**Background**

A rental firm supplies packing and assembly cells to factories for weeks or months at a time. It needs a floor-mounted four-axis SCARA robot arm for cartons and heavy parts. Each unit moves between sites several times a year, is set up by strangers and gets knocked.

**Goals**

- Carry 20 kg at 1000 mm reach and press down with 250 N.
- Swing 20 kg at full reach through 90° in 1 s, moving for half of each cycle.
- Turn a 20 kg carton, 400 × 300 mm, by 180° in 0.5 s.
- Lift a 2 kg gripper at 1.8 m/s.
- Bring the tool from 50 mm below the mounting face to 300 mm above it, from 300 mm off the shoulder axis outward, and 115° to each side.
- Repeat within ±0.1 mm.
- Hold the load when power fails.
- Keep its zero for a year in store.
- Let the moving cables be replaced on site without cutting or soldering.

**Constraints**

- 800 a year, at a middle price.
- At most 70 kg and 1250 mm high.
- It stands on a 300 mm square plinth, on four M12 bolts in a 200 mm square.
- Existing grippers clamp on a 25 mm h7 shaft; a 12 mm vacuum tube runs through it.
- Gripper services end on the outer arm: 9 and 15 pole D-sub sockets to IEC 60807-3, two 6 mm and two 4 mm air lines.
- The firm's controller cabinets supply three-phase 200 V, 2550 W of motor power, with 24 V and 5 V.
- Dry halls with carton dust, 5 to 40 °C. Any plastic housing over motors must be UL 94 V-0.
- The maker is a machine builder. Its mill can't reach both ends of a 700 mm piece in one clamping.

# The design

## What the load asks of each axis

All axes stand vertical, so only the lift motor works against gravity. The links are 550 and 450 mm.

- **Shoulder.** With 20 kg at full reach the arm has about 36 kg m² about the shoulder. A 90° swing in 1 s takes 6.3 rad/s², so 36 × 6.3 ≈ 226 N m, plus the drive's own inertia. Over half of the time that is 226 × √0.5 = 160 N m continuous.
- **Elbow.** Holding the arm straight in that swing takes about 85 N m. The payload's share is 20 × 1.0 × 0.45 × 6.3 = 57 N m.
- **Lift.** (20 + 3.5) × 9.81 = 230 N.
- **Roll.** The carton has 20/12 × (0.4² + 0.3²) = 0.42 kg m². Half a turn in 0.5 s takes 50 rad/s², or 21 N m.
- **Tilt at the shoulder.** About 410 N m at rest, of which the payload makes 196.

## Three choices that set the layout

| Question | Chosen | Rejected, and why |
|---|---|---|
| Lift and roll | Hollow 25 mm spline quill, with a separate 16 × 32 ball screw 75 mm behind it | One shaft with spline and screw grooves: at 32 mm lead a half turn shifts the load 16 mm unless the lift motor follows. The price of two rods is two tie plates and a longer nose. |
| Elbow motor | On the elbow axis, in the outer arm | In the column, with a belt through the arm: it takes 2.2 kg × 0.55² = 0.7 kg m² off 36, only 2 %, and adds a long belt. |
| Cables | Outside, in an arched conduit between the two joint axes | Through the joints: the Ø25 bundle can't pass a reducer whose centre holds a 19 mm motor shaft, and a change would mean opening both joints. |

The outer arm rides above the inner one. Tool height runs from 341 mm above the mounting face to 79 mm below it.

## Shoulder and elbow

Both joints use a size 32 strain wave unit with a crossed roller bearing, because it has no play to spoil repeatability. Its Ø142 ring fits the 174 mm wide arm.

| Axis | Motor and reduction | Rated / peak | Needed |
|---|---|---|---|
| Shoulder | 1000 W, 80:1 | 190 / 395 N m | 160 / 226 N m |
| Elbow | 750 W, 50:1 | 90 / 270 N m | 85 N m |
| Lift | 400 W, belt 20:30, 32 mm lead | 335 / 1000 N | 230 N |
| Roll | 400 W, 10:1 gearbox, belt 28:56 | 22.8 / 48 N m | 21 N m |

The shoulder bearing allows 580 N m running and some 2200 static, against 410 at rest. Lift force adds to that, so the controller must lower the lift's acceleration with load and reach.

Each motor stands on a mount whose spigot fits an 82 mm bore. The wave generator passes through that bore, so motor and generator come out backward while the reducer stays.

The hard stops are urethane rings on cast horns. The shoulder's meets the flange at 133°, the elbow's meets steel pillars at 153°, each 1° past the working range.

## The two arms

The inner arm is a cast box, 712 × 174 × 97 mm with 6 mm walls. Each reducer bolts to a 17 mm deck, 14 mm under its seat, in a hub that joins both skins and both sides. The two seats open on opposite sides near opposite ends, so they take two clampings: the elbow's is cut with the part of the top face that the mill reaches, and the arm then lies on that part for the shoulder's. That keeps the axes parallel.

The outer arm is an open cast channel with a 6 mm floor and 9 mm walls. Its motors go in from above, under one moulded cover. Ahead of the roll motor the walls rise from 55 to 80 mm and run into the posts that carry the nut plate. The worst corner is estimated at about 50 MPa, against a fatigue limit near 60, still to be tested. A sand casting needs a factor of at least 1.5, and 60 / 50 = 1.2 misses it. Before release that corner must be thickened until it sees 60 / 1.5 = 40 MPa, at some cost in weight. Where the metal can go, clear of cover, motors and belts, is to be worked out.

## Quill, screw and belts

The screw slides without turning, and its nut turns. Two tie plates carry the quill in two-row bearings, so the quill can roll while the screw lifts. Spiral rings in the quill back the lower collar and both bearings, so the load doesn't hang on clamping friction.

At peak the roll belt pulls 48 / 0.0446 = 1080 N. Belt and gearbox shaft are bought for 1500 N, so the slack side may hold up to (1500 − 1080) / 2 = 210 N. The small pulley grips the plain shaft through a taper bush, which leaves no key play.

The lift motor's brake holds 1.5 × 1.5 × 2π / 0.032 = 440 N, or 1.9 times the load.

## Harness and zero

Fourteen leads and tubes are gripped in the column, under the shoulder swivel and in the tower. They twist only in the conduit, by up to 132 + 152 = 284°. In-line connectors sit behind the battery lid and under the user panel.

Every motor has a multi-turn absolute encoder. A year at 0.1 mA takes 0.88 Ah, from AA lithium cells of about 2.4 Ah. Two cells feed through a diode each, so one can be changed at a time.

## Materials and processes at 800 a year

| Pieces | Material | Process and what it asks |
|---|---|---|
| Inner arm, bed | A356, T6 | Sand cast, then milled; 1.5° draft, 2 mm stock |
| Conduit bracket | A356 | Sand cast over a core, milled |
| Column | 6063-T6 | Extruded; one section, with screw channels |
| Shoulder flange, nut plate, tie plates | 6061-T6 | Milled |
| Foot, motor mounts, motor plates | S235 | Laser-cut blanks, machined |
| Cover | PC-ABS V0 | Injection moulded; 3 mm wall |
| Caps, shroud | ABS | Injection moulded; 2.5 mm wall |
| Pulleys and their flanges | 6061-T6 | Turned, the pulleys from toothed bar |
| Pillars, collars, taper bush, washers | C45 | Turned |
| Tension posts | 11SMnPb30 | Square bar, turned |
| Connector panel, lid, stays, harness plate, guard | DC01 | Laser cut, some bent |
| User panel, gland plate | 5052-H32 | Laser cut |
| Lift puck | NBR | Pressed in a mould |
| Two circuit boards | FR4 | Board making |

Servos, reducers, gearbox, spline and screw set, belts, bearings, conduit and connectors are bought.

## Assembly and service

Foot and column come first, then the shoulder drive on its flange, the inner arm and the bracket. The elbow drive is built in the bed, which bolts on from below. Roll drive, lift drive and nut plate follow, then quill and screw. The harness is plugged in the outer arm, led through cover, conduit and bracket, and joined in the column last. A 4 mm key and a 4 mm pin set the zeros of shoulder and elbow.

## Check against the brief

| Target | Verdict |
|---|---|
| 20 kg at 1000 mm | Met by drives and bearings, with the lift's acceleration limited as above, save that the shoulder bearing passes its running limit when the lift brake closes. Missed in the outer arm's strength: its worst corner has a factor of 1.2, not 1.5, until it is thickened |
| Press 250 N | Met: 335 N rated |
| 90° swing in 1 s | Met by calculation at peak: 226 N m plus drive inertia, of 395. Continuous torque is closer, 160 N m plus the same, of 190; motor heating is to be tested |
| Carton turn in 0.5 s | Met by calculation, if gripped at its middle: 21 N m of 48 |
| Lift at 1.8 m/s | Met: 2.02 m/s at 5680 motor rpm |
| Tool heights | Met: −79 to +341 mm |
| Nearest pick, side sweep | Met: 261 mm, ±132°; to be checked again with the stronger stops |
| ±0.1 mm | To be tested; encoders sit on the motors only |
| Load held | Met in height while the lift belt is whole: 1.9 times. Missed if it tears, as the load then drops. Before release the brake must move from the motor to the screw's nut, at 1.5 × 1.5 = 2.25 N m, with a sensor there that closes it if the belt tears while the motor runs. Room for both, and how far the load drops first, are to be worked out. Shoulder and elbow have no brake |
| Zero kept | Met by calculation |
| Cable change | Met for the plugged leads and the air tubes, though three cable ties are cut and renewed. The earth lead's release at the power socket and the twisting life are to be tested. Elbow, lift and roll lose their zeros and are set again |
| 70 kg | Met by calculation: the parts add up to 59.6 kg and the cables to about 2, so 62 kg. The changes due before release add to that, and 70 − 62 = 8 kg is left for them. To be weighed with them |
| 1250 mm high | Met: 1136 mm at the conduit |
| Plinth and bolts | Met: 250 × 240 mm foot |
| Gripper shaft, tube | Met: 25 h7, 15 mm bore |
| Gripper services | Met, on the tower: 9 and 15 pole D-sub sockets, two 6 mm and two 4 mm air lines |
| Supply | Met: 2550 W |
| Carton dust | To be tested; the nose is open on top and through four small side windows, with a guard before the belts |
| 5 to 40 °C | To be tested |
| Strangers, knocks | Not shown: set-up is to be tried by people new to it, and cover, conduit and sockets are to be struck in a test |
| V-0 | Met by the cover |
| Middle price | Not costed; to be worked out before release, with the changes due |

None of the changes due before release is in the model yet: it still has the thinner corner, the lift brake on the motor and the weaker stops, and it lacks the belt sensor, the lifting eyes and the bar that locks the arms.

Trade-offs that I accept, save where a change is named:

- When the lift brake closes at full load and reach, the shoulder bearing sees about 590 N m, just over its running limit of 580 but far below its static one. That miss stays open: the reducer's maker must allow such stops, or the brake's torque, now good for 1.9 times the load, must come down.
- The stop rings take a run-away at a fifth of top speed, 31 J at the shoulder. Full speed is 771 J, which the controller must prevent. Should it fail, the stops must still hold the arm, and the shoulder's misses that 25-fold. Before release those of both joints must be strengthened, with a travel and force still to be worked out, and tested at full speed and load, which may cost some of the shoulder's 17° to spare. The elbow can give up only 5°, as a pick at 300 mm needs 147° of its 152°.
- Unbolted, the robot topples even when folded: its centre of gravity then lies about 200 mm ahead of the shoulder axis, and the foot ends at 122. So it travels bolted to a 1200 × 800 mm pallet, arms lashed, with that centre over the pallet's middle. About 560 mm up and 400 mm from the nearer edges, it tips only past some 35°.
- The robot has no lifting eye. Off its pallet it must hang in a sling round the inner arm until its floor bolts are tight. For a rental unit that is a real handling burden, and a need missed. Before release it must get lifting eyes above its centre of gravity and a bar that locks the arms folded. Where they fasten is to be worked out, as the ropes must clear the conduit and the folded outer arm.
- To change the shoulder motor, flange and arms must first come off the column.

design.py (build123d, millimetres) builds the pieces and their assembly, and ends with product, the parts list, where each made piece names the folder of its shop programs. Its other words: bodies: what moves as one, the first standing still; joins: how the copies of a body hold; joints: a tree, each at 0 in the pose drawn; stops: copies that meet at the end of a range; loops: pins that close a linkage; couples: gears, screws, belts and cables; cables: drawn only; order: each copy with the way it comes from, and how far; show: about six seconds of the product at work; stands: false if it is held, hung or bolted down; mounted: what a wall, door or bench holds; carries: the load of its use; yearly: how many are made in a year; spec: the ratings, loads, sizes and flows of such a product; drives: what moves each axis; tools: tool points with their payload. Part 1 of 4:

FILE: design.py
"""Four-axis SCARA robot, 20 kg, 1000 mm reach, twin-rod version with a ball screw beside the spline quill."""
import functools
import math

from build123d import *


# Pieces are drawn with +x forward along the arm. Heights named Z_ are above the floor, those named H_ above the bed's underside.

# ---- Axes
INNER_LINK, OUTER_LINK, STROKE = 550, 450, 420
OVERTRAVEL, OVERSWING = 2, 1  # from the ends of the stroke, and of the ranges of J1 and J2, to their buffers
J1_RANGE, J2_RANGE, J4_RANGE = 132, 152, 360

# ---- Threads: pitch, clearance hole, and a cap screw's head and key
PITCH = {3: 0.5, 4: 0.7, 5: 0.8, 6: 1, 8: 1.25, 10: 1.5}
CLEAR = {3: 3.4, 4: 4.5, 5: 5.5, 6: 6.6, 8: 9, 10: 11}
HEAD = {3: 5.5, 4: 7, 5: 8.5, 6: 10, 8: 13, 10: 16}
KEY = {3: 2.5, 4: 3, 5: 4, 6: 5, 8: 6, 10: 8}
RUN_OUT = 3  # pitches drilled beyond a blind thread
LEAD_IN = 0.5
DOWEL, DOWEL_DEPTH = 6, 9
DOWEL_PLAY = 0.5  # each way, in the slot that takes the second dowel of a pair
CUT = Mode.SUBTRACT
UP = (Align.CENTER, Align.CENTER, Align.MIN)


def circle_of(count, pcd, first=0, centre=(0, 0)):
    """Points of a bolt circle."""
    turns = [math.radians(first + 360 * k / count) for k in range(count)]
    return [(centre[0] + pcd / 2 * math.cos(t), centre[1] + pcd / 2 * math.sin(t)) for t in turns]


def both_sides(*points):
    return [(x, side * y) for x, y in points for side in (1, -1)]


def corners(x, y, centre=(0, 0)):
    return [(centre[0] + u, centre[1] + v) for u, v in both_sides((x, y), (-x, y))]


def slope(degrees):
    return math.tan(math.radians(degrees))


# ---- Foot and column
FOOT_FRONT, FOOT_REAR, FOOT_WIDTH, FOOT_T, FOOT_CORNER = 122, -128, 240, 18, 10
FLOOR_BOLTS, FLOOR_BOLT_D = corners(100, 100), 16  # M12 floor bolts on a 200 square
FLOOR_PINS = both_sides((102, 75), (0, 100))
SPOT_FACE, FOOT_RELIEF = (25, 1), (140, 1)  # for the floor bolts' washers; the cross that leaves four pads to stand on
FOOT_EARTH, EARTH_THREAD = (-80, 50), 9
COLUMN_NOSE, COLUMN_FRONT, COLUMN_SIDE, COLUMN_REAR = 104, (98, 49), (61, 87), -126
COLUMN_WALL, COLUMN_BOSS = 7, 18
Z_COLUMN = 367
COLUMN_H = Z_COLUMN - FOOT_T
FLANGE_T, NOTCH_W, NOTCH_DEPTH = 20, 15, 9
FLUTE_D, FLUTES = 16, both_sides((-85, 90))  # the upright groove in each side of the flange
MOUTH_R = 0.5  # breaks the upright edges of its grooves and notches
# Zeroing: a 4 mm key goes into the notches of flange and inner arm (J1), a 4 mm pin through the inner arm's notch into the bed's boss (J2)
ZERO_W, ZERO_DEPTH, ZERO_FROM = 4, 3, {"flange": 81, "shoulder": 77, "elbow": 72}  # each notch runs outward from this far beside the axis
ZERO_HOLE_DEPTH, H_ZERO_HOLES = 8, -22.5
COLUMN_BOLTS = both_sides((93, 28), (35, 79), (-43, 79), (-117, 79))
COLUMN_DOWELS = both_sides((-4, 79))
COLUMN_THREAD, COLUMN_CHANNEL = 18, 6.5  # tapped in the ends of the extrusion's screw channels
# Openings in the column's rear wall and in the bracket's pad: width, height, height of the middle above the floor
PANEL_WINDOW, BATTERY_WINDOW, HARNESS_WINDOW = (110, 160, 112), (110, 54, 244), (58, 58, 326)
WINDOW_R, PANEL_LAP, SHEET_T = 7, (14, 8), 2  # panel and lid overlap their windows at the sides, and above and below
CLINCH_HOLE = 5.4  # for an M4 clinch nut
BRAID = (27, 25.4)  # the harness's sleeve in the bracket
GROMMET, GLAND_GROMMET, ARM_GROMMET = (BRAID[0], 48, 54), (BRAID[0], 34, 40), (25, 48, 54)  # in column, gland plate and outer arm: bore, hole and lips
PANEL_SCREWS, LID_SCREWS = corners(62, 78) + [(62, 0), (-62, 0)], corners(62, 27)
# On the connector panel and the battery lid
POWER_SOCKET, SIGNAL_SOCKET, SOCKET_CUTOUT, SOCKET_SCREWS = (0, -56), (0, 6), (60, 35), corners(41.5, 16)  # size 10B bulkhead housings, 57 wide over their levers
PANEL_SUB_Y, PANEL_AIR_Y, EARTH_STUD = 48, 68, (-48, 45)
SUB_X, SUB_PITCH = {9: 22, 15: -19}, {9: 25, 15: 33.3}  # D-sub shells E and A, to IEC 60807-3
SUB_SHELL, SUB_CUTOUT = {9: (19.3, 10.7), 15: (27.5, 10.7)}, {9: (20.5, 11.4), 15: (28.8, 11.4)}
AIR_X, AIR_THREAD = {6: 36, 4: 12}, {6: 12, 4: 10}
HOLDER_AT, HOLDER_SCREWS = (-24, 0), both_sides((-24, 21))
BOARD, BOARD_T, BOARD_R, BOARD_HOLES, BATTERY_BOARD_AT, STANDOFF = (44, 44), 1.6, 2, corners(18, 18), (31, 0), (4.2, 8)

# ---- Conduit bracket: a leg, a slant and a head, each with a low-ridged back and a bevelled belly
# The leg leans and tapers: its foot clears the inner arm, and its top the folded outer arm, when they run into their stops
BRACKET_BACK, BRACKET_LEAN, BRACKET_WALL, BRACKET_RAKE = -168, 5.5, 4.5, 41  # the back at the leg's top
Z_BRACKET_FOOT, Z_BRACKET_ELBOW, Z_BRACKET_TOP = 288, 574, 688
BRACKET_DEPTHS, BRACKET_ROOF = (38.5, 56, 63), 10  # leg, slant, head
BRACKET_HALF, BRACKET_FOOT_HALF = 44, 32
# Sections at the leg's foot and top, and of the head: the shares of the depth at which the flat side begins and ends, its half width, and the belly's
BRACKET_SECTIONS = [(0.14, 0.3, BRACKET_FOOT_HALF, 8), (0.14, 0.3, 42, 14), (0.03, 0.42, BRACKET_HALF, 14)]
BRACKET_ROOMS = [(0.15, 0.31, 23.5, 6), (0.15, 0.31, 33.5, 12), (0.03, 0.31, BRACKET_HALF - BRACKET_WALL, 12)]
BRACKET_NOSE, BRACKET_NOSE_R, BRACKET_NOSE_LEAN = 40, 70, 7
BRACKET_PAD, BRACKET_PAD_T = (120, 78), 12
BRACKET_BOLTS = corners(52, 26)
BRACKET_MOUTH = (50, 48)
BRACKET_FOOT_WALL = 5.5  # behind the harness's bend
GLAND_D, GLAND_EAR, PLATE_T, GLAND_PLATE_BOLTS = 72, 11, 3, corners(22, 34)
GLAND_THREAD = 7
CAST_DRAFT, CAST_R, STOCK, PAD_STOCK = 1.5, 3, 2, 3.5  # of the sand castings

# ---- Inner arm: a cast box. Each reducer bolts to the deck of a stepped hub, which joins both skins and both sides
Z_ARM, ARM_H, ARM_HALF, ARM_CROWN, ARM_R, ARM_OVERHANG = 390, 97, 83, 4, 6, 81
ARM_WALL, ARM_BOSS = 6, (20, 19, 14)  # a boss for each end cap screw: long, wide, high
J1_DECK, J2_DECK, DECK_T = 35, 47, 17  # the decks' faces toward the reducers
HUB_D, HUB_WING, HUB_WINDOW = 166, 84, 50  # round the reducer, with wings to the sides and a window fore and aft for the core
NECK_D, NECK_WELL, NECK_FACE_D = 132, 116, 111  # on to the far skin; the reducer's screws stand on a milled face in its well
END_SCREWS = corners(75, 41.5, (0, ARM_H / 2))
END_CAP_RIM, END_CAP_H = 2.5, 10
END_THREAD, CAP_THREAD = 7, 8
CAP_SIDE, CAP_R, CAP_RIM, CAP_H, CAP_SCREWS = 154, 9, 4, 12, corners(69, 69)
PLASTIC_WALL, MOULD_DRAFT, SCREW_WELL, CAP_BEVEL, CAP_SAG = 2.5, 2, 8.6, 0.6, 5
INSIDE_R, BOSS_BLEND = PLASTIC_WALL / 2, 1.4  # in the corners of caps and shroud, and where a screw's boss joins the rim
J1_OPENING, J2_OPENING = 148, 153

# ---- Hard stops: inner arm and bed each have a horn cast on their underside, with a urethane ring. J1's meets the shoulder flange, J2's two steel pillars.
# The rings take a run-away at a fifth of top speed with 20 kg (31 J at J1, 12 J at J2) before anything else can meet; after a faster one they are changed and the zeros checked.
HORN_D, BUFFER, J1_HORN_L, J2_HORN_L = 40, (60, 18), 22, 20.5
PILLAR_D, PILLAR_L, STOP_R = 24, 70, 126
PILLAR_SEAT, PILLAR_THREAD, STOP_WELL = 51, 17, (17, 10)  # each pillar stands in an H7 seat, and its screw's head in a well
HORN_POST_D, PILLAR_POST = 42, (38, 74)  # they run from skin to skin of the inner arm
J1_STOP = ((COLUMN_SIDE[1] + BUFFER[0] / 2) / math.sin(math.radians(J1_RANGE + OVERSWING)), 0)
J2_STOP_ANGLE = math.radians(J2_RANGE + OVERSWING) + 2 * math.asin((BUFFER[0] + PILLAR_D) / (4 * STOP_R))
J2_STOPS = both_sides((INNER_LINK + STOP_R * math.cos(J2_STOP_ANGLE), STOP_R * math.sin(J2_STOP_ANGLE)))

# ---- Outer arm: the plan of bed and cover, from the elbow axis
Z_BED = 509
PLAN_NOSE, PLAN_NOSE_CREASE, PLAN_FRONT, PLAN_REAR, PLAN_TAIL_CREASE, PLAN_TAIL = 515, (506, 41), (440, 67), (0, 90), (-72, 62), -86
SIDE_TAPER = math.degrees(math.atan2(PLAN_REAR[1] - PLAN_FRONT[1], PLAN_FRONT[0] - PLAN_REAR[0]))
H_LEDGE, H_BAND, H_TURRET, H_TOWER = 52, 91, 213, 282
COVER_WALL, BAND_STEP, BAND_DRAFT, HULL_DRAFT = 3, 3, 0.7, 1.5
COVER_R = COVER_WALL / 2  # in the cover's inside corners
COVER_SCREW_X, H_COVER_SCREWS = (44, 232, 421), 71
# The roof, in rows: x, height of the crease on the side, height of the crown
ROOF = [(-100, 236, 244), (-20, 236, 244), (60, 231, 243), (140, 221, 238), (220, 206, 228), (300, 186, 211), (380, 161, 185), (460, 132, 152), (540, 96, 112)]
ROOF_SHOULDER = 30
# The tower's plan at its foot and at its top: height, front, front corner, side corner, side at the elbow
TOWER = [(215, 203, (198, 38), (184, 60), 85), (H_TOWER, 167, (164, 32), (152, 50), 81)]
TOWER_RIM, TOWER_R, TOWER_EDGE, TOWER_BLEND, TOWER_NOTCH = 10, 12, 2, 8, 30
TURRET_R, TURRET_TAIL_R, TURRET_LEAN = 42, 35, 0.3
TURRET_MOUTH = (30, 25)  # radii about quill and rod, in the turret's flat top; the upper tie plate goes down through it
TURRET_FLARE = [(113, 37), (129, 24), (145, 13), (162, 6), (181, 2.6), (205, 1.2), (240, 0)]  # height on the quill's axis, spread
TURRET_WINDOWS, TURRET_WINDOW, H_TURRET_WINDOWS = (424, 378), (15, 6), 203
ROD_X = 375
BED_DRAFT_IN, BED_TAIL_IN = 2, 6
ELBOW_BOSS_D, H_ELBOW_BOSS, NOSE_BOSS_D, H_NOSE_BOSS = 148, -34, 95, -21
FIN_X, FIN_COUNT, FIN_PITCH, FIN = 176, 9, 10, (4.5, 104, 5)
SHROUD_D, SHROUD_CUP, SHROUD_R, SHROUD_NECK_D, SHROUD_H, SHROUD_SCREWS = 93, 21, 3.5, 58, 82, circle_of(3, 82)

# ---- Quill, ball screw and tie plates
QUILL_D, QUILL_BORE, Z_TIP, Z_QUILL_TOP = 25, 15, 341, 1108  # the tool clamps on 25 h7
ROD_D, ROD_LEAD = 16, 32
TIE_R, TIE_TAIL, TIE_TAIL_R, TIE_BLEND, TIE_T, Z_LOWER_TIE, Z_UPPER_TIE = 27, 19, 12, 20, 17, 375, 1091
TIE_SEAT = 41.98  # the bearing is pressed into an N7 seat
COLLAR_D, COLLAR_H, COLLAR_BOSS, COLLAR_SLIT, COLLAR_SCREW_X = 44, 12, (30, 1), 1.5, 17.5
TIE_BEARING, TIE_SHOULDER = (25, 42, 13), 36  # two-row bearing 3905
ROD_SEAT, ROD_FLAT, ROD_THREAD, ROD_SPANNER = 13, 7, 20, 10  # the rod stands at its full diameter in an H7 seat of each tie plate
RETAINER, RETAINER_GROOVE, COLLAR_WELL = (28.5, 1.2), (23.9, 1.3), (30, 1.5)  # spiral rings in DIN 471 grooves of the quill
GROOVES, GROOVE_R, TOOL_END, TOOL_FLAT = (25, 155, 205, 335), 2, 70, (6, 26, 11.5)

# ---- Conduit
CONDUIT_D, CONDUIT_BORE, Z_CONDUIT_BEND = 47, 41, 837
SWIVEL_D, SWIVEL_H, SWIVEL_NECK, SWIVEL_FLANGE_T, SWIVEL_RISE, SWIVEL_SEAT = 60, 36, 52, 6, 10, 14
BASE_SWIVEL_BOLTS, ARM_SWIVEL_FLANGE, ARM_SWIVEL_BOLTS = circle_of(4, 51, 45), 80, circle_of(4, 72, 45)

# ---- Shoulder and elbow drives: size 32 hat-type strain wave units, from the face of the hat
J1_RATIO, J2_RATIO = 80, 50
RING_D, RING_H, OUTPUT_D, REDUCER_H, RECESS = 142, 26, 110, 44, 3
RING_BOLTS, OUTPUT_BOLTS = circle_of(12, 132, 15), circle_of(16, 100)
FLEXSPLINE_D, WAVE_HUB_D, WAVE_HUB, WAVE_CAM = 82, 42, -6, (24, 40)
WASHER_D, WASHER_T, WASHER_BOLTS = 36, 4, both_sides((0, 13.5))
HAT_ORING, OUTPUT_ORING, MOUNT_ORING, ORING_CORD, GROOVE_W, GROOVE_H = 118, 86, 78, 2, 2.7, 1.5
DRIVE_WALL, DRIVE_THREAD, SEAL, SEAL_SHOULDER = 17, 11, (35, 7), 29
# Each motor stands on a mount whose H7 bore lets the wave generator pass, so that the three come out backward as one
MOUNT_D, MOUNT_T, MOUNT_BORE, MOUNT_SPIGOT_H, MOUNT_GROOVE_AT, GREASE_ROOM, MOUNT_BOLTS = 110, 8, 82, 9, 3, (68, 5), corners(20, 46)
# Servo motors: flange, pilot, bolt circle, screw, shaft, key
FRAME_80, FRAME_60 = (80, 70, 90, 6, 19, 6), (60, 50, 70, 5, 14, 5)
MOTOR_FLANGE_T, PILOT_H, ENCODER_H, KEY_L = 7, 3, 24, 20
MOUNT_FLOOR = PILOT_H + 0.5 - MOUNT_T  # of the motor's register in its mount
MOTORS = {"J1": (FRAME_80, 119, 40), "J2": (FRAME_80, 107, 40), "J3": (FRAME_60, 118, 40), "J4": (FRAME_60, 118, 25)}  # frame, length, shaft
BRAKED, MOTOR_BRAKE_H = ("J3", "J4"), 26  # these motors have their brake built in
GEARBOX_H, GEARBOX_SHAFT, GEARBOX_RATIO = 66, 35, 10
GEARBOX_SHAFT_D, SHAFT_THREAD = 16, {"J1": (6, 16), "J2": (6, 16), "J3": (5, 12)}  # the gearbox's plain shaft; the threads in the motor shafts' ends

# ---- Lift and roll drives: HTD 5M belts
BELT_PITCH, PITCH_LINE, BELT_BACK = 5, 0.57, 1.5
TOOTH_D, TOOTH_DEPTH, TOOTH_FLARE, TOOTH_TIP_R = 3.2, 2.2, 6, 0.45
J3_TEETH, J3_BELT, H_J3_BELT = (20, 30), (440, 15), 73.5
J4_TEETH, J4_BELT, H_J4_BELT = (28, 56), (890, 25), 24.5
BELT_ROOM, PULLEY_FLANGE_T, FLANGE_PRESS, FLANGE_LEAD = 1, 1.5, 0.05, 0.3
STAKE, STAKE_GROOVE = 0.5, (0.9, 0.4)  # a ring punch spreads each end of a small pulley into its flange's chamfer, and leaves a groove
# The lift's small pulley is keyed; a collar clamps its slit hub on the shaft, and a washer on the shaft's end keeps it from dropping
PULLEY_HUB, HUB_COLLAR_D, END_WASHER = (18, 13), 36, (18, 5.5, 2)
# The roll's small pulley is drawn onto a slit taper bush, which grips the plain shaft without play: about 75 N m, against 24 at peak
BUSH_TIP, BUSH_FROM, BUSH_TAPER, BUSH_GAP, BUSH_FLANGE, BUSH_BOLTS = 18, 5, 1 / 8, 1, (38, 5.5), circle_of(4, 29, 45)


def pitch_d(teeth):
    return teeth * BELT_PITCH / math.pi


def pulley_d(teeth):
    return pitch_d(teeth) - 2 * PITCH_LINE


def centres(teeth, length):
    """The distance at which a belt of this length runs tight."""
    small, large = map(pitch_d, teeth)
    free = length - math.pi * (small + large) / 2
    return round((free + math.sqrt(free ** 2 - 2 * (large - small) ** 2)) / 4, 1)


J3_X, J4_X = ROD_X - centres(J3_TEETH, J3_BELT[0]), OUTER_LINK - centres(J4_TEETH, J4_BELT[0])
H_PADS, H_J3_PADS, H_NUT_POSTS = 56, 92, 102
MOTOR_PLATE, MOTOR_PLATE_T, PLATE_SLOTS, SLOT_PLAY = (72, 124), 6, corners(24, 52), 3
POST_AHEAD, POST_HEAD, POST_SHANK, POST_PRESS, POST_SCREW_H = 49, (12, 9), (8, 10), 0.04, 4.3
# Rotary nuts: pilot, its length, flange, its thickness, bolt circle, bolt, nut, its stand-out, length, pulley bolt circle, pulley spigot
SPLINE_NUT, SCREW_NUT = (66, 25, 86, 7, 75, 5, 54, 8.5, 71, 44, 34), (52, 22, 68, 5, 60, 4, 40, 7.5, 44, 30, 23)
H_SPLINE_SEAT, NUT_PLATE_T, NUT_PLATE_IN, NUT_PLATE_REAR = 8, 12, 9, 336
NUT_PLATE_BOLTS, NUT_PLATE_DOWELS = both_sides((360, 54.5), (390, 54.5)), both_sides((ROD_X, 54.5))
GUARD, GUARD_SCREWS = [(63, 0), (61.5, 72), (52, 84), (34, 91)], [(40, NUT_PLATE_T / 2), (-40, NUT_PLATE_T / 2)]  # half of its outline, from the nut plate's underside
# The lift's buffers sit on the spline nuts, and turn with the collars that land on them
PUCK_D, PUCK_PLAY, LIFT_BUFFER = 50, 0.1, (42, 27)
PUCK_H = Z_UPPER_TIE - COLLAR_H - STROKE - OVERTRAVEL - (Z_BED + H_NUT_POSTS + NUT_PLATE_T + SPLINE_NUT[3] + SPLINE_NUT[7])
Z_LIFT_BUFFER = Z_LOWER_TIE + TIE_T + COLLAR_H + OVERTRAVEL
LIFT_BUFFER_H = Z_BED + H_SPLINE_SEAT + SPLINE_NUT[3] + SPLINE_NUT[7] - SPLINE_NUT[8] - Z_LIFT_BUFFER
PULLEY_CLEAR, PULLEY_GRIP, SPIGOT_H, PULLEY_RECESS = 3, 12, 2, {"J3": 38, "J4": 74}
PULLEY_SPIGOT, PULLEY_FLANGE_D = {"J3": 24, "J4": 36}, {"J3": 36, "J4": 49}
SLIP = 0.02  # comes off a spigot that slips into an H7 bore

# ---- Inside the bed
BED_FLOOR, BED_WALL, BED_FILLET, LIP_IN, H_LIP, H_LUGS, LUG_W, LUG_IN, RIB_IN = 6, 9, 4, 3.3, 55, 80, 18, 17, (5, 8)
ELBOW_WELL, MOTOR_SEAT_D, ROD_HOLE, NOSE_CORE, NOSE_FACE_D = 116, 112, 20, 60, 92
LIP_TAIL_IN = 1  # room for the length of the moulded cover to vary
PAD_THREAD, POST_THREAD, LUG_THREAD, SHROUD_THREAD, GUARD_THREAD = 12, 15, 8.5, 9, 9
RIB_T, RIB_TIP, NUT_POST, SPINE = 15, 44, (46, 48), (145, 340, 6, 22)
WEB_RISE, WEB_IN = (146, 190), 3.5  # ahead of the roll motor the side walls rise to the lugs' height, clear of the cover, and run into the nut posts
HORN_PAD, H_HORN_PAD = (44, 104), 16  # backs J2's horn, from rib to rib
GRIP_FLATS, GRIP_HALF, H_GRIP_FLATS = (170, 415), 61, 81  # milled on the tall ribs and posts, to hold the bed by
BED_EARTH = (J4_X - PLATE_SLOTS[0][0], -68)

# ---- User panel and what carries it
H_PANEL = H_TOWER - COVER_WALL - PLATE_T - 1.2
PANEL_AIR_X, PANEL_SUB_X, LAMP_AT, BUTTON_AT, LAMP_THREAD, BUTTON_THREAD = 97, 126, (54, 2), (60, -42), 12, 12
STAY_Y, STAY_FOOT, STAY_TOP, STAY_BEND_R = 58, (48, 83), (90, 40), 2  # width along the arm and reach across it
STAY_FLARE = (60, 110)
STAY_BOLTS, STAY_TOP_BOLTS = corners(15, 77), corners(35, 46)  # the stays' screws stand outside the brake board
H_HARNESS_PLATE, HARNESS_PLATE_W, HARNESS_LEG, HARNESS_SCREW_X = 205, 64, 22, 22
H_HARNESS_SCREWS, H_BRAKE_BOARD = 190, 150

# ---- Harness
# It is laid up round, to fill the grommets. Each lead: its diameter, and its place in the bundle as it enters the tower, forward and to the left
LEADS = {
    "J2 power": (7, -7, 0.1), "J3 power": (6.5, -1.2, -3.5), "J4 power": (6.5, -0.5, 3.5), "earth": (3.5, -9.7, -4.5),
    "J2 encoder": (5.5, -6.1, -7.5), "J3 encoder": (5.5, -1, -9.6), "J4 encoder": (5.5, -3.3, 9.1), "brakes": (5, -7.8, 6.2),
    "user 15": (7, 7, 4.2), "user 9": (6, 5, -2.1), "left air 6": (6, 2.5, 9.1), "right air 6": (6, 4.7, -8.2), "left air 4": (4, 10.2, -1.1), "right air 4": (4, 9, -5.2),
}
HARNESS_X, HARNESS_R, HARNESS_DEPTHS, FAN = -72, 28, (19, 21), 2.8  # it hangs in the column, bends, lies under the back of leg and slant, and fans out to its plugs
# It is gripped in the column and under both swivels, so that it twists only in the conduit; in the bracket it lies still, in a braided sleeve
Z_HARNESS_RISE = 665
# Keyed in-line connectors, slim enough to be drawn through conduit and bracket: behind the battery lid, and under the user panel
POWER_LEADS, SIGNAL_LEADS = ("J2 power", "J3 power", "J4 power"), ("J2 encoder", "J3 encoder", "J4 encoder", "brakes", "user 15", "user 9")
POWER_CONNECTOR_D, SIGNAL_CONNECTOR_D, CONNECTOR_L, Z_CONNECTORS, H_CONNECTORS = 18, 14, 40, 212, 182
RISER_X, USER_LEAD_Y = 48, {15: 23.5, 9: -23.5}  # where the user's lines climb back from under the harness plate


def rod(d, z0, z1, at=((0, 0),), mode=Mode.ADD, on=Plane.XY):
    """Cylinders from z0 to z1 at these points of a plane."""
    with Locations(*[on.location * Pos(x, y, min(z0, z1)) for x, y in at]):
        Cylinder(d / 2, abs(z1 - z0), align=UP, mode=mode)


def block(x0, x1, y0, y1, z0, z1, mode=Mode.ADD):
    with Locations(((x0 + x1) / 2, (y0 + y1) / 2, (z0 + z1) / 2)):
        Box(abs(x1 - x0), abs(y1 - y0), abs(z1 - z0), mode=mode)


def revolved(profile):
    """A body of revolution from a profile of (diameter, z)."""
    return Solid.revolve(Face(Wire.make_polygon([(d / 2, 0, z) for d, z in profile])), 360, Axis.Z)


def turned(profile, at=((0, 0),), mode=Mode.ADD, on=Plane.XY):
    """Bodies of revolution at these points of a plane."""
    with Locations(*[on.location * Pos(x, y) for x, y in at]):
        add(revolved(profile), mode=mode)


def tapped(m, z, depth, at, on=Plane.XY):
    """Blind threads from the face at z; a negative depth goes down."""
    end = z + depth + math.copysign(RUN_OUT * PITCH[m], depth)
    turned([(0, z), (m, z), (m, z + depth), (core(m), z + depth), (core(m), end), (0, end)], at, CUT, on)


def core(m):
    return round(m - PITCH[m] + 0.01, 1)


def seat(d, z, depth, at=((0, 0),), lead=LEAD_IN):
    """A bore with its lead-in, from the face at z; a negative depth goes down."""
    turned([(0, z), (d + 2 * lead, z), (d, z + math.copysign(lead, depth)), (d, z + depth), (0, z + depth)], at, CUT)


def dowel_slot(pair):
    """The slot for the second dowel of a pair; it points at the first."""
    first, second = map(Vector, pair)
    with BuildSketch() as s:
        SlotCenterPoint(second, second + (first - second).normalized() * DOWEL_PLAY, DOWEL)
    return s.sketch.face()


def dowel_seats(z, depth, pair):
    """An H7 hole that locates and an H7 slot that clocks, with their lead-ins, from the face at z; a negative depth goes down."""
    slot = dowel_slot(pair)
    seat(DOWEL, z, depth, pair[:1])
    tapered((z, inset(slot, -LEAD_IN)), (z + math.copysign(LEAD_IN, depth), slot), (z + depth, slot), mode=CUT)


def level(z):
    return Plane.XY.offset(z)


def inset(sketch, by):
    """The outline moved inward, with its corners left sharp."""
    return Face(sketch.faces()[0].outer_wire().offset_2d(-by, kind=Kind.INTERSECTION)) if by else sketch.faces()[0]


def tapered(*rows, mode=Mode.ADD):
    """Ruled walls through rows of (height, outline)."""
    loft([outline.moved(Pos(0, 0, z)) for z, outline in rows], ruled=True, mode=mode)


def rounded(w, h, r, centre=(0, 0)):
    with BuildSketch() as s:
        with Locations(centre):
            RectangleRounded(w, h, r)
    return s.sketch.face()


def pear(r, tail_r, length, centre=0):
    """Two circles, the second behind the first, and their tangents."""
    lean = math.asin((r - tail_r) / length)
    u, v = -math.sin(lean), math.cos(lean)
    with BuildSketch() as s:
        with BuildLine():
            head = ThreePointArc((centre + r * u, -r * v), (centre + r, 0), (centre + r * u, r * v))
            tail = ThreePointArc((centre - length + tail_r * u, tail_r * v), (centre - length - tail_r, 0), (centre - length + tail_r * u, -tail_r * v))
            Line(head @ 1, tail @ 0)
            Line(tail @ 1, head @ 0)
        make_face()
    return s.sketch.face()


def cone(d, z0, z1, x=0):
    """A cast boss or well that is d across at z1 and wider toward z0."""
    return revolved([(0, z0), (d + 2 * abs(z1 - z0) * slope(CAST_DRAFT), z0), (d, z1), (0, z1)]).moved(Pos(x, 0))


def rib(w, h, r, centre, z0, z1):
    """A cast rib that is w by h at its free end z1."""
    grow = 2 * abs(z1 - z0) * slope(CAST_DRAFT)
    with BuildPart() as p:
        tapered((z0, rounded(w + grow, h + grow, r + grow / 2, centre)), (z1, rounded(w, h, r, centre)))
    return p.part.solid()


# ======== Base
def foot_outline():
    with BuildSketch() as s:
        with Locations(((FOOT_FRONT + FOOT_REAR) / 2, 0)):
            Rectangle(FOOT_FRONT - FOOT_REAR, FOOT_WIDTH)
        chamfer(s.vertices(), FOOT_CORNER)
    return s.sketch.face()


def make_foot():
    with BuildPart() as p:
        extrude(foot_outline(), FOOT_T)
        chamfer(p.faces().sort_by(Axis.Z)[-1].edges(), 1)
        rod(SPOT_FACE[0], FOOT_T, FOOT_T - SPOT_FACE[1], FLOOR_BOLTS, CUT)
        seat(FLOOR_BOLT_D, FOOT_T - SPOT_FACE[1], SPOT_FACE[1] - FOOT_T, FLOOR_BOLTS, lead=1)
        with PolarLocations(0, 2, angular_range=180):
            Box(2 * FOOT_WIDTH, *FOOT_RELIEF, align=UP, mode=CUT)
        seat(DOWEL, FOOT_T, -FOOT_T, FLOOR_PINS)
        dowel_seats(FOOT_T, -DOWEL_DEPTH, COLUMN_DOWELS)
        tapped(4, FOOT_T, -EARTH_THREAD, [FOOT_EARTH])
        rod(CLEAR[8], 0, FOOT_T, COLUMN_BOLTS, CUT)
        rod(NOTCH_W, 0, NOTCH_DEPTH, COLUMN_BOLTS, CUT)
    return p.part


def column_facets():
    with BuildSketch() as s:
        with BuildLine():
            ThreePointArc((COLUMN_FRONT[0], -COLUMN_FRONT[1]), (COLUMN_NOSE, 0), COLUMN_FRONT)
            Polyline(COLUMN_FRONT, COLUMN_SIDE, *both_sides((COLUMN_REAR, COLUMN_SIDE[1])), (COLUMN_SIDE[0], -COLUMN_SIDE[1]), (COLUMN_FRONT[0], -COLUMN_FRONT[1]))
        make_face()
    return s.sketch.face()


def column_outline():
    with BuildSketch() as s:
        add(column_facets())
        fillet(s.vertices(), 2)
    return s.sketch.face()


def column_section():
    with BuildSketch() as room:
        add(inset(column_facets(), COLUMN_WALL))
        with Locations(*COLUMN_BOLTS, *COLUMN_DOWELS):
            Circle(COLUMN_BOSS / 2, mode=CUT)
        fillet(room.vertices(), 3)
    with BuildSketch() as s:
        add(column_outline())
        add(room.sketch, mode=CUT)
        with Locations(*COLUMN_BOLTS):
            Circle(COLUMN_CHANNEL / 2, mode=CUT)
    return s.sketch.face()


def rear_face(window, z0=0):
    """The column's rear face at the middle of a window, facing outward."""
    return Plane((COLUMN_REAR, 0, window[2] - z0), x_dir=(0, -1, 0), z_dir=(-1, 0, 0))


REAR_OPENINGS = [(PANEL_WINDOW, 4, PANEL_SCREWS), (BATTERY_WINDOW, 4, LID_SCREWS), (HARNESS_WINDOW, 6, BRACKET_BOLTS)]


def make_column():
    with BuildPart() as p:
        extrude(column_section(), COLUMN_H)
        for z, way in ((0, 1), (COLUMN_H, -1)):
            tapped(8, z, way * COLUMN_THREAD, COLUMN_BOLTS)
            seat(DOWEL, z, way * DOWEL_DEPTH, COLUMN_DOWELS)
        for window in (PANEL_WINDOW, BATTERY_WINDOW):
            extrude(rear_face(window, FOOT_T) * rounded(*window[:2], WINDOW_R), -COLUMN_WALL - 1, mode=CUT)
        rod(GROMMET[1], 0, -COLUMN_WALL - 1, mode=CUT, on=rear_face(HARNESS_WINDOW, FOOT_T))
        for window, m, screws in REAR_OPENINGS:
            rod(m, 0, -COLUMN_WALL - 1, screws, CUT, rear_face(window, FOOT_T))
    return p.part


def notch_place(x, y):
    """At a column screw, with x toward the nearest edge."""
    return Pos(x, y) * Rot(0, 0, 0 if x > COLUMN_SIDE[0] else math.copysign(90, y))


def screw_notch(x, y):
    """The room for the head of a column screw, open to the nearest edge."""
    with BuildSketch() as s:
        with Locations(notch_place(x, y) * Pos(NOTCH_W / 2, 0)):
            SlotCenterToCenter(NOTCH_W, NOTCH_W)
    return s.sketch.face()


def flange_outline(notched=False):
    """The column's outline with a groove in each side, and with the screws' notches near the top; their mouths are rounded."""
    plain = column_outline().outer_wire()
    with BuildSketch() as s:
        add(column_outline())
        with Locations(*FLUTES):
            Circle(FLUTE_D / 2, mode=CUT)
        if notched:
            add([screw_notch(*at) for at in COLUMN_BOLTS], mode=CUT)
        fillet([v for v in s.vertices() if plain.distance_to(v) < 0.01 < min(map(v.distance_to, plain.vertices()))], MOUTH_R)
    return s.sketch.face()


def drive_seats(hat, way):
    """Seats of reducer and motor mount in a wall, both finished from the reducer's side; hat is the height of the reducer's face, way the side that it lies on."""
    back = hat - way * DRIVE_WALL
    seat(RING_D, hat + way * RECESS, -way * RECESS)
    seat(MOUNT_BORE, back, way * DRIVE_WALL, lead=1)
    tapped(5, hat, -way * DRIVE_THREAD, RING_BOLTS)
    tapped(5, back, way * DRIVE_THREAD, MOUNT_BOLTS)


def zero_marks(x, name, z, way):
    """A notch in the edge of each side, from the face at z up (1) or down (-1)."""
    with BuildSketch(level(z)) as s:
        with Locations(*both_sides((x, ZERO_FROM[name] + ARM_HALF / 2))):
            SlotOverall(ARM_HALF, ZERO_W, rotation=90)
    extrude(s.sketch, way * ZERO_DEPTH, mode=CUT)


def make_shoulder_flange():
    """It covers the column, and its sides are J1's stop faces."""
    with BuildPart() as p:
        extrude(flange_outline(), FLANGE_T - NOTCH_DEPTH)
        extrude(level(FLANGE_T) * flange_outline(notched=True), -NOTCH_DEPTH)
        rod(CLEAR[8], 0, FLANGE_T, COLUMN_BOLTS, CUT)
        dowel_seats(0, DOWEL_DEPTH, COLUMN_DOWELS)
        drive_seats(FLANGE_T - RECESS, 1)
        zero_marks(0, "flange", FLANGE_T, -1)
    return p.part


def air_points(y):
    """Tube size and place of the four air fittings in a row."""
    return [(tube, (side * x, y)) for tube, x in AIR_X.items() for side in (1, -1)]


def sub_screws(pins, y):
    return [(SUB_X[pins] + side * SUB_PITCH[pins] / 2, y) for side in (1, -1)]


def user_cutouts(sub_y, air_y):
    """Openings for the two D-sub sockets, with ears for their jack posts, and for the four air fittings."""
    with BuildSketch() as s:
        for pins, x in SUB_X.items():
            with Locations((x, sub_y)):
                RectangleRounded(*SUB_CUTOUT[pins], 2)
                SlotCenterToCenter(SUB_PITCH[pins], CLEAR[3])
        for tube, at in air_points(air_y):
            with Locations(at):
                Circle(AIR_THREAD[tube] / 2 + 0.15)
    return s.sketch


def window_cover(window, screws):
    with BuildSketch() as s:
        RectangleRounded(window[0] + 2 * PANEL_LAP[0], window[1] + 2 * PANEL_LAP[1], WINDOW_R)
        with Locations(*screws):
            Circle(CLEAR[4] / 2, mode=CUT)
    return s.sketch


def connector_panel_blank():
    with BuildSketch() as s:
        add(window_cover(PANEL_WINDOW, PANEL_SCREWS))
        add(user_cutouts(PANEL_SUB_Y, PANEL_AIR_Y), mode=CUT)
        with Locations(POWER_SOCKET, SIGNAL_SOCKET):
            RectangleRounded(*SOCKET_CUTOUT, 2, mode=CUT)
    return s.sketch.face()


SOCKET_NUTS = [(x + u, y + v) for x, y in (POWER_SOCKET, SIGNAL_SOCKET) for u, v in SOCKET_SCREWS]


def make_connector_panel():
    with BuildPart() as p:
        extrude(connector_panel_blank(), SHEET_T)
        rod(CLINCH_HOLE, 0, SHEET_T, SOCKET_NUTS, CUT)
        rod(4, 0, SHEET_T, [EARTH_STUD], CUT)
    return p.part


LID_STANDOFFS = [(BATTERY_BOARD_AT[0] + u, BATTERY_BOARD_AT[1] + v) for u, v in BOARD_HOLES]


def make_battery_lid():
    with BuildPart() as p:
        extrude(window_cover(BATTERY_WINDOW, LID_SCREWS), SHEET_T)
        rod(STANDOFF[0], 0, SHEET_T, LID_STANDOFFS, CUT)
        rod(CLEAR[3], 0, SHEET_T, HOLDER_SCREWS, CUT)
    return p.part


def make_board():
    with BuildPart() as p:
        extrude(rounded(*BOARD, BOARD_R), BOARD_T)
        rod(3.2, 0, BOARD_T, BOARD_HOLES, CUT)
    return p.part


make_battery_board = make_brake_board = make_board


# ======== Conduit bracket; its origin is on the shoulder axis, at its foot
BRACKET_H, BRACKET_ELBOW, BRACKET_PAD_H = Z_BRACKET_TOP - Z_BRACKET_FOOT, Z_BRACKET_ELBOW - Z_BRACKET_FOOT, HARNESS_WINDOW[2] - Z_BRACKET_FOOT


def bracket_leg(depth, z):
    """x of the leg at the height z, this deep under its back."""
    return BRACKET_BACK + depth - (BRACKET_ELBOW - z) * slope(BRACKET_LEAN)


def bracket_line(leg, slant, head, foot=0):
    """(x, z) along the bracket, at these depths under the back of its leg, slant and head."""
    rake = math.radians(BRACKET_RAKE)
    x0, z0 = BRACKET_BACK + slant * math.sin(rake), BRACKET_ELBOW - slant * math.cos(rake)
    knee, z = z0 + (bracket_leg(leg, z0) - x0) / (1 / math.tan(rake) - slope(BRACKET_LEAN)), BRACKET_H - head
    return [(bracket_leg(leg, foot), foot), (bracket_leg(leg, knee), knee), (x0 + (z - z0) / math.tan(rake), z), (BRACKET_NOSE + 10, z)]


def ridged(x0, x1, z0, z1, half, r=4):
    """A block across the parting, with its draft to both sides."""
    with BuildPart() as p:
        for side in (1, -1):
            rows = [Plane.XZ.offset(side * y) * rounded(x1 - x0 - 2 * by, z1 - z0 - 2 * by, r, ((x0 + x1) / 2, (z0 + z1) / 2)) for y, by in ((0, 0), (half, half * slope(CAST_DRAFT)))]
            loft(rows, ruled=True)
    return p.part


@functools.cache
def bracket_body(wall=0):
    """The bracket's outside, or with a wall the room in it."""
    back = bracket_line(wall, wall, BRACKET_ROOF if wall else -PAD_STOCK, 12 + wall)
    belly = bracket_line(*[depth - wall for depth in BRACKET_DEPTHS], 12 + wall)
    sections, rows = BRACKET_ROOMS if wall else BRACKET_SECTIONS, []
    for (x0, z0), (x1, z1), (gable, shoulder, half, narrow) in zip(back, belly, sections + sections[-1:]):
        side = [(gable, half), (shoulder, half), (0.985, narrow)]
        ring = [(0, 0), *side, (1, 0), *[(t, -y) for t, y in reversed(side)]]
        row = Face(Wire.make_polygon([(x0 + t * (x1 - x0), y, z0 + t * (z1 - z0)) for t, y in ring]))
        rows.append(row.fillet_2d(CAST_R, [v for v in row.vertices() if abs(v.Y) > 1]))
    with BuildPart() as p:
        loft(rows, ruled=True)
        with BuildSketch(Plane((2 * PAD_STOCK * slope(BRACKET_NOSE_LEAN), 0, BRACKET_H + 2 * PAD_STOCK))) as nose:
            with Locations((BRACKET_NOSE - BRACKET_NOSE_R, 0)):
                Circle(BRACKET_NOSE_R - wall)
            with Locations((BRACKET_NOSE - BRACKET_NOSE_R - BRACKET_H, 0)):
                Rectangle(2 * BRACKET_H, 2 * (BRACKET_NOSE_R - wall))
        lean = Vector(-slope(BRACKET_NOSE_LEAN), 0, -1)
        extrude(nose.sketch, (BRACKET_H + 2 * PAD_STOCK) * lean.length, lean.normalized(), mode=Mode.INTERSECT)
        if wall:
            w, h, _ = HARNESS_WINDOW
            add(ridged(bracket_leg(BRACKET_FOOT_WALL, 0), COLUMN_REAR + 25, BRACKET_PAD_H - h / 2, BRACKET_PAD_H + h / 2, w / 2))
            add(ridged(-BRACKET_MOUTH[0] / 2, BRACKET_MOUTH[0] / 2, BRACKET_H - 24, BRACKET_H + 25, BRACKET_MOUTH[1] / 2))
        else:
            add(ridged(bracket_leg(0, 0), COLUMN_REAR - 3, 4, 2 * BRACKET_PAD_H - 4, BRACKET_FOOT_HALF + 4))
            add(ridged(COLUMN_REAR - BRACKET_PAD_T - PAD_STOCK, COLUMN_REAR + PAD_STOCK, BRACKET_PAD_H - BRACKET_PAD[1] / 2, BRACKET_PAD_H + BRACKET_PAD[1] / 2, BRACKET_PAD[0] / 2))
    return p.part


def make_conduit_bracket():
    pad = rear_face(HARNESS_WINDOW, Z_BRACKET_FOOT)
    with BuildPart() as p:
        add(bracket_body())
        add(bracket_body(BRACKET_WALL), mode=CUT)
        split(bisect_by=level(BRACKET_H), keep=Keep.BOTTOM)
        extrude(pad * rounded(BRACKET_PAD[0] + 10, BRACKET_PAD[1] + 10, 1), -10, mode=CUT)
        rod(CLEAR[6], 0, BRACKET_PAD_T, BRACKET_BOLTS, CUT, pad)
        rod(HEAD[6] + 2, BRACKET_PAD_T, BRACKET_PAD_T + 5, BRACKET_BOLTS, CUT, pad)
        tapped(4, BRACKET_H, -GLAND_THREAD, GLAND_PLATE_BOLTS)
    return p.part


def make_gland_plate():
    with BuildPart() as p:
        with BuildSketch() as s:
            Circle(GLAND_D / 2)
            for bolt in GLAND_PLATE_BOLTS[:2]:
                SlotCenterPoint((0, 0), bolt, GLAND_EAR)
            fillet([v for v in s.vertices() if abs(v.Y) > 1 and math.hypot(v.X, v.Y) < GLAND_D / 2 + 0.1], 3)
        extrude(amount=PLATE_T)
        rod(GLAND_GROMMET[1], 0, PLATE_T, mode=CUT)
        rod(CLEAR[4], 0, PLATE_T, GLAND_PLATE_BOLTS, CUT)
        rod(CLEAR[3], 0, PLATE_T, BASE_SWIVEL_BOLTS, CUT)
    return p.part


# ======== Inner arm
def arm_facets():
    with BuildSketch() as s:
        with BuildLine():
            for side in (1, -1):
                ThreePointArc((side * ARM_HALF, 0), (side * (ARM_HALF + ARM_CROWN), ARM_H / 2), (side * ARM_HALF, ARM_H))
            for z in (0, ARM_H):
                Line((-ARM_HALF, z), (ARM_HALF, z))
        make_face()
    return s.sketch.face()


def arm_outline():
    with BuildSketch() as s:
        add(arm_facets())
        fillet(s.vertices(), ARM_R)
    return s.sketch.face()


ARM_ENDS = [Plane((-ARM_OVERHANG, 0, 0), x_dir=(0, -1, 0), z_dir=(-1, 0, 0)), Plane((INNER_LINK + ARM_OVERHANG, 0, 0), x_dir=(0, 1, 0), z_dir=(1, 0, 0))]
ARM_L = INNER_LINK + 2 * ARM_OVERHANG


def arm_cell(bosses=False):
    """The room in a section of the arm."""
    with BuildSketch() as s:
        add(inset(arm_facets(), ARM_WALL))
        if bosses:
            with Locations(*corners(ARM_HALF, ARM_H / 2, (0, ARM_H / 2))):
                Rectangle(2 * ARM_BOSS[1], 2 * ARM_BOSS[2], mode=CUT)
        fillet(s.vertices(), CAST_R)
    return s.sketch.face()


def hub_plan(x):
    with BuildSketch() as s:
        with Locations((x, 0)):
            Circle(HUB_D / 2)
            Rectangle(HUB_WING, 4 * ARM_HALF)
        fillet([v for v in s.vertices() if abs(v.Y) < ARM_HALF], 2)
    return s.sketch.face()


# Shoulder and elbow: place, the skin and the deck's face on the reducer's side, the far ones, the way from reducer to deck, and the opening round the reducer
ARM_JOINTS = [(0, 0, J1_DECK, J1_DECK + DECK_T, ARM_H, 1, J1_OPENING), (INNER_LINK, ARM_H, J2_DECK, J2_DECK - DECK_T, 0, -1, J2_OPENING)]


@functools.cache
def arm_room():
    """The room that the core leaves in the inner arm, round its hubs and posts."""
    with BuildPart() as p:
        extrude(ARM_ENDS[1].offset(-ARM_BOSS[0]) * arm_cell(), 2 * ARM_BOSS[0] - ARM_L)
        for end in ARM_ENDS:
            extrude(end * arm_cell(bosses=True), -ARM_BOSS[0])
        for x, skin, _, far, back, way, _ in ARM_JOINTS:
            extrude(level(skin) * hub_plan(x), far - skin, (0, 0, 1), mode=CUT)
            rod(NECK_D, far, back, [(x, 0)], CUT)
        rod(HORN_POST_D, 0, ARM_H, [J1_STOP], CUT)
        extrude(rounded(*PILLAR_POST, PILLAR_POST[0] / 2 - 1, (J2_STOPS[0][0], 0)), ARM_H, mode=CUT)
        fillet([edge for face in p.faces().filter_by(Plane.XY) for wire in face.inner_wires() for edge in wire.edges()], CAST_R)
        fillet([edge for edge in p.edges().filter_by(Axis.X) if round(edge.length) == HUB_WING], CAST_R)
        for x, skin, near, _, _, way, opening in ARM_JOINTS:
            floor = skin + way * ARM_WALL
            add(cone(opening - 3 * STOCK, skin, near, x))
            extrude(Plane.YZ.offset(x - way * ARM_OVERHANG) * rounded(HUB_WINDOW, abs(near - floor), CAST_R, (0, (near + floor) / 2)), way * (ARM_OVERHANG + HUB_D / 2 + 1))
    return p.part


@functools.cache
def arm_body():
    """The inner arm's outside as it is cast, with the hubs' wells and J1's horn."""
    with BuildPart() as p:
        extrude(ARM_ENDS[1] * arm_outline(), -ARM_L)
        add([cone(NECK_WELL, back, far + way * STOCK, x) for x, _, _, far, back, way, _ in ARM_JOINTS], mode=CUT)
        add(cone(HORN_D + 2 * STOCK, 0, -J1_HORN_L, J1_STOP[0]))
        corner = p.edges().filter_by(GeomType.CIRCLE).filter_by(lambda e: e.is_closed)
        fillet([e for e in corner if 1 < e.arc_center.Z < ARM_H - 1 or (e.radius < HORN_D and e.arc_center.Z > -1)], CAST_R)
    return p.part


def horn(x, length):
    """Mills a cast horn round, up to the shoulder that its ring lies against."""
    turned([(HORN_D - 2 * LEAD_IN, -length), (BUFFER[0], -length), (BUFFER[0], BUFFER[1] - length), (HORN_D, BUFFER[1] - length), (HORN_D, LEAD_IN - length)], [(x, 0)], CUT)


def make_inner_arm():
    with BuildPart() as p:
        add(arm_body())
        add(arm_room(), mode=CUT)
        for x, skin, near, far, back, way, opening in ARM_JOINTS:
            axis, bolts = [(x, 0)], [(x + u, v) for u, v in OUTPUT_BOLTS]
            rod(opening, skin, near, axis, CUT)
            seat(OUTPUT_D, near, way * RECESS, axis)
            rod(NECK_FACE_D, far, back, axis, CUT)
            rod(CLEAR[5], near, far, bolts, CUT)
            tapped(4, back, -way * CAP_THREAD, [(x + u, v) for u, v in CAP_SCREWS])
        horn(J1_STOP[0], J1_HORN_L)
        seat(PILLAR_D, ARM_H, -PILLAR_SEAT, J2_STOPS)
        tapped(10, ARM_H - PILLAR_SEAT, -PILLAR_THREAD, J2_STOPS)
        zero_marks(0, "shoulder", 0, 1)
        zero_marks(INNER_LINK, "elbow", ARM_H, -1)
        for end in ARM_ENDS:
            tapped(4, 0, -END_THREAD, END_SCREWS, end)
    return p.part


def cap_row(outline, z, rim, share, wall, screws):
    """A cap's outline at the height z, shrunk to this share by its bevel; with a wall, the room between its screws' bosses."""
    with BuildSketch() as s:
        add(inset(outline, wall + min(z, rim) * slope(MOULD_DRAFT)).scale(share, about=outline.center()))
        if wall:
            with Locations(*screws):
                Circle(SCREW_WELL / 2 + wall + z * slope(MOULD_DRAFT), mode=CUT)
    row = s.faces().sort_by(SortBy.AREA)[-1]
    return z, row.fillet_2d(BOSS_BLEND, row.vertices()) if wall else row

def dished(outline, rim, height, screws):
    """A crowned cap on this outline, with a well for each screw."""
    middle = outline.center()
    ball = (Vector(screws[0]) - middle).length ** 2 / (2 * CAP_SAG)
    top = 1 - 2 * (height - rim) * CAP_BEVEL / outline.bounding_box().size.Y
    shells = []
    for wall in (0, PLASTIC_WALL):
        with BuildPart() as shell:
            tapered(*[cap_row(outline, z, rim, share, wall, screws) for z, share in ((0, 1), (rim - wall / 4, 1), (height + 1, top))])
            with Locations(Pos(middle.X, middle.Y, height - ball) * Rot(90, 0, 0) * Rot(0, 0, 90)):
                Sphere(ball - wall, mode=Mode.INTERSECT)
            if wall:
                fillet(shell.faces().filter_by(GeomType.SPHERE).edges(), INSIDE_R)
        shells.append(shell.part)
    with BuildPart() as p:
        add(shells[0])
        add(shells[1], mode=CUT)
        turned([(0, 0), (CLEAR[4], 0), (CLEAR[4], PLASTIC_WALL), (SCREW_WELL, PLASTIC_WALL), (SCREW_WELL + 2 * height * slope(MOULD_DRAFT), height), (0, height)], screws, CUT)
    return p.part


def make_joint_cap():
    return dished(rounded(CAP_SIDE, CAP_SIDE, CAP_R), CAP_RIM, CAP_H, CAP_SCREWS)


def make_end_cap():
    return dished(arm_outline(), END_CAP_RIM, END_CAP_H, END_SCREWS)


def make_stop_pillar():
    """A steel post on z = 0, with its screw's head sunk in the free end."""
    with BuildPart() as p:
        rod(PILLAR_D - SLIP, 0, PILLAR_L)
        chamfer(p.edges().filter_by(GeomType.CIRCLE), LEAD_IN)
        rod(CLEAR[10], 0, PILLAR_L, mode=CUT)
        rod(STOP_WELL[0], PILLAR_L - STOP_WELL[1], PILLAR_L, mode=CUT)
    return p.part


def make_motor_mount():
    """Carries an 80 mm motor and its lip seal; z = 0 is its face on the wall, and its spigot has a groove for an O-ring."""
    (_, pilot, pcd, m, _, _), spigot = FRAME_80, MOUNT_BORE - SLIP
    groove = [(spigot, MOUNT_GROOVE_AT), (MOUNT_BORE - 2 * GROOVE_H, MOUNT_GROOVE_AT), (MOUNT_BORE - 2 * GROOVE_H, MOUNT_GROOVE_AT + GROOVE_W), (spigot, MOUNT_GROOVE_AT + GROOVE_W)]
    with BuildPart() as p:
        turned([(0, -MOUNT_T), (MOUNT_D - 1, -MOUNT_T), (MOUNT_D, LEAD_IN - MOUNT_T), (MOUNT_D, 0), (spigot, 0), *groove, (spigot, MOUNT_SPIGOT_H - LEAD_IN), (spigot - 1, MOUNT_SPIGOT_H), (0, MOUNT_SPIGOT_H)])
        seat(pilot, -MOUNT_T, MOUNT_T + MOUNT_FLOOR)
        seat(SEAL[0], MOUNT_FLOOR, SEAL[1])
        rod(SEAL_SHOULDER, MOUNT_FLOOR, MOUNT_SPIGOT_H, mode=CUT)
        rod(GREASE_ROOM[0], MOUNT_SPIGOT_H - GREASE_ROOM[1], MOUNT_SPIGOT_H, mode=CUT)
        rod(m, -MOUNT_T, 0, circle_of(4, pcd, 45), CUT)
        rod(CLEAR[5], -MOUNT_T, 0, MOUNT_BOLTS, CUT)
    return p.part


def make_wave_washer():
    with BuildPart() as p:
        rod(WASHER_D, 0, WASHER_T)
        chamfer(p.edges().filter_by(GeomType.CIRCLE), LEAD_IN)
        rod(CLEAR[6], 0, WASHER_T, mode=CUT)
        rod(CLEAR[4], 0, WASHER_T, WASHER_BOLTS, CUT)
    return p.part


# ======== Outer arm
def plan(by=0.0, tail_in=0):
    """The outer arm's outline, moved inward: a creased nose and tail on straight, tapering sides."""
    along = Vector(PLAN_FRONT) - Vector(PLAN_REAR)
    with BuildSketch() as s:
        with BuildLine():
            ThreePointArc((PLAN_NOSE_CREASE[0], -PLAN_NOSE_CREASE[1]), (PLAN_NOSE, 0), PLAN_NOSE_CREASE)
            tail = ThreePointArc((PLAN_TAIL_CREASE[0] + tail_in, PLAN_TAIL_CREASE[1] - tail_in / 2), (PLAN_TAIL + tail_in, 0), (PLAN_TAIL_CREASE[0] + tail_in, tail_in / 2 - PLAN_TAIL_CREASE[1]))
            side = [TangentArc(PLAN_FRONT, PLAN_NOSE_CREASE, tangent=along), Line(PLAN_REAR, PLAN_FRONT), TangentArc(PLAN_REAR, tail @ 0, tangent=-along)]
            mirror(side, Plane.XZ)
        make_face()
    return inset(s.sketch, by)


def half_width(x):
    return PLAN_REAR[1] - x * slope(SIDE_TAPER)


def flank(x, side, by=0.0):
    """The plane of the arm's side at x and the cover screws' height, facing outward."""
    normal = Vector(slope(SIDE_TAPER), side, 0).normalized()
    return Plane(Vector(x, side * half_width(x), H_COVER_SCREWS) - normal * by, z_dir=normal)


def hull_in(h):
    return BAND_STEP + (h - H_BAND) * slope(HULL_DRAFT)


def roof_row(x, crease, crown, wall):
    """The roof across the arm: a crowned back that rolls over into a shoulder and runs out past the crease."""
    half, rise = half_width(x) - hull_in(crease), crown - crease
    fall = 1.7 * rise / ROOF_SHOULDER
    sunk = wall * 1.04
    edge = (half + 10, crease - 10 * fall - sunk * math.hypot(1, fall))
    side = [(half, crease - sunk * math.hypot(1, fall)), (half - ROOF_SHOULDER / 3, crown - 0.5 * rise - sunk * math.hypot(1, 0.75 * fall)), (half - ROOF_SHOULDER, crown - 0.11 * rise - sunk)]
    points = [edge, *side, (0, crown - sunk), *[(-y, z) for y, z in reversed([edge, *side])]]
    back = Edge.make_spline([(x, y, z) for y, z in points], parameters=[0, 1, 2, 4, 8, 12, 14, 15, 16])
    skirt = Wire.make_polygon([(x, -edge[0], edge[1]), (x, -edge[0], 0), (x, edge[0], 0), (x, *edge)], close=False)
    return Face(Wire([back, *skirt.edges()]))


def tower_plan(front, nose, corner, side, by):
    tail = (PLAN_TAIL - 10, side + (side - corner[1]) * (10 - PLAN_TAIL) / corner[0])
    with BuildSketch() as s:
        with BuildLine():
            ThreePointArc((nose[0], -nose[1]), (front, 0), nose)
            Polyline(nose, corner, tail, (tail[0], -tail[1]), (corner[0], -corner[1]), (nose[0], -nose[1]))
        make_face()
    outline = inset(s.sketch, by)
    return outline.fillet_2d(max(TOWER_R - by, 4), [v for v in outline.vertices() if v.X > 0])


def turret_row(h, spread, wall):
    """The turret's outline on a plane that rises with the roof."""
    steep = math.hypot(1, min(spread / 20, 0.9))
    outline = pear(TURRET_R + spread - wall * steep, TURRET_TAIL_R + spread - wall * steep, OUTER_LINK - ROD_X + spread / 2)
    return outline.moved(Pos(OUTER_LINK, 0, h) * Rot(0, math.degrees(math.atan(TURRET_LEAN)), 0))


@functools.cache
def cover_body(wall=0):
    """The cover's outside, or with a wall the room in it."""
    with BuildPart() as turret:
        loft([turret_row(h, spread, wall) for h, spread in TURRET_FLARE])
        split(bisect_by=level(H_TURRET - wall), keep=Keep.BOTTOM)
    with BuildPart() as p:
        loft([roof_row(*row, wall) for row in ROOF])
        (h0, *foot), (h1, *top) = TOWER
        edge = h1 - TOWER_EDGE - wall
        tapered((h0, tower_plan(*foot, wall * 1.1)), (edge, tower_plan(*top, wall * 1.1)), (h1 - wall + 1, tower_plan(*top, wall * 1.1 + 1.5 * TOWER_EDGE)))
        if not wall:
            fillet([e for e in p.edges(Select.NEW) if e.center().X > 0], TOWER_BLEND)
        add(turret.part)
        turret_back = p.edges(Select.NEW).sort_by(Axis.Z)[-1] @ 0.5
        band = H_BAND - BAND_STEP - wall / 2
        hull = [(H_LEDGE, 0), (band, (band - H_LEDGE) * slope(BAND_DRAFT)), (H_BAND - wall / 2, hull_in(H_BAND)), (edge - 0.5, hull_in(edge)), (h1 - wall, hull_in(h1) + TOWER_EDGE)]
        tapered(*[(h, plan(by + wall)) for h, by in hull], mode=Mode.INTERSECT)
        if wall:
            fillet([e for e in p.edges(Select.NEW) if H_BAND < e.center().Z < h0], COVER_R)
            for h in (H_TURRET - wall, h1 - wall):
                fillet(p.faces().filter_by(Plane.XY).filter_by_position(Axis.Z, h - 0.1, h + 0.1).edges(), COVER_R)
        else:
            fillet(p.edges().sort_by_distance(turret_back)[0], COVER_R)
    return p.part


def tower_top(by):
    """The flat top of the tower, moved inward."""
    with BuildSketch() as s:
        add(tower_plan(*TOWER[1][1:], by))
        add(plan(hull_in(H_TOWER) + by), mode=Mode.INTERSECT)
        fillet([v for v in s.vertices() if v.X < PLAN_TAIL / 2], 5)
    return s.sketch.face()
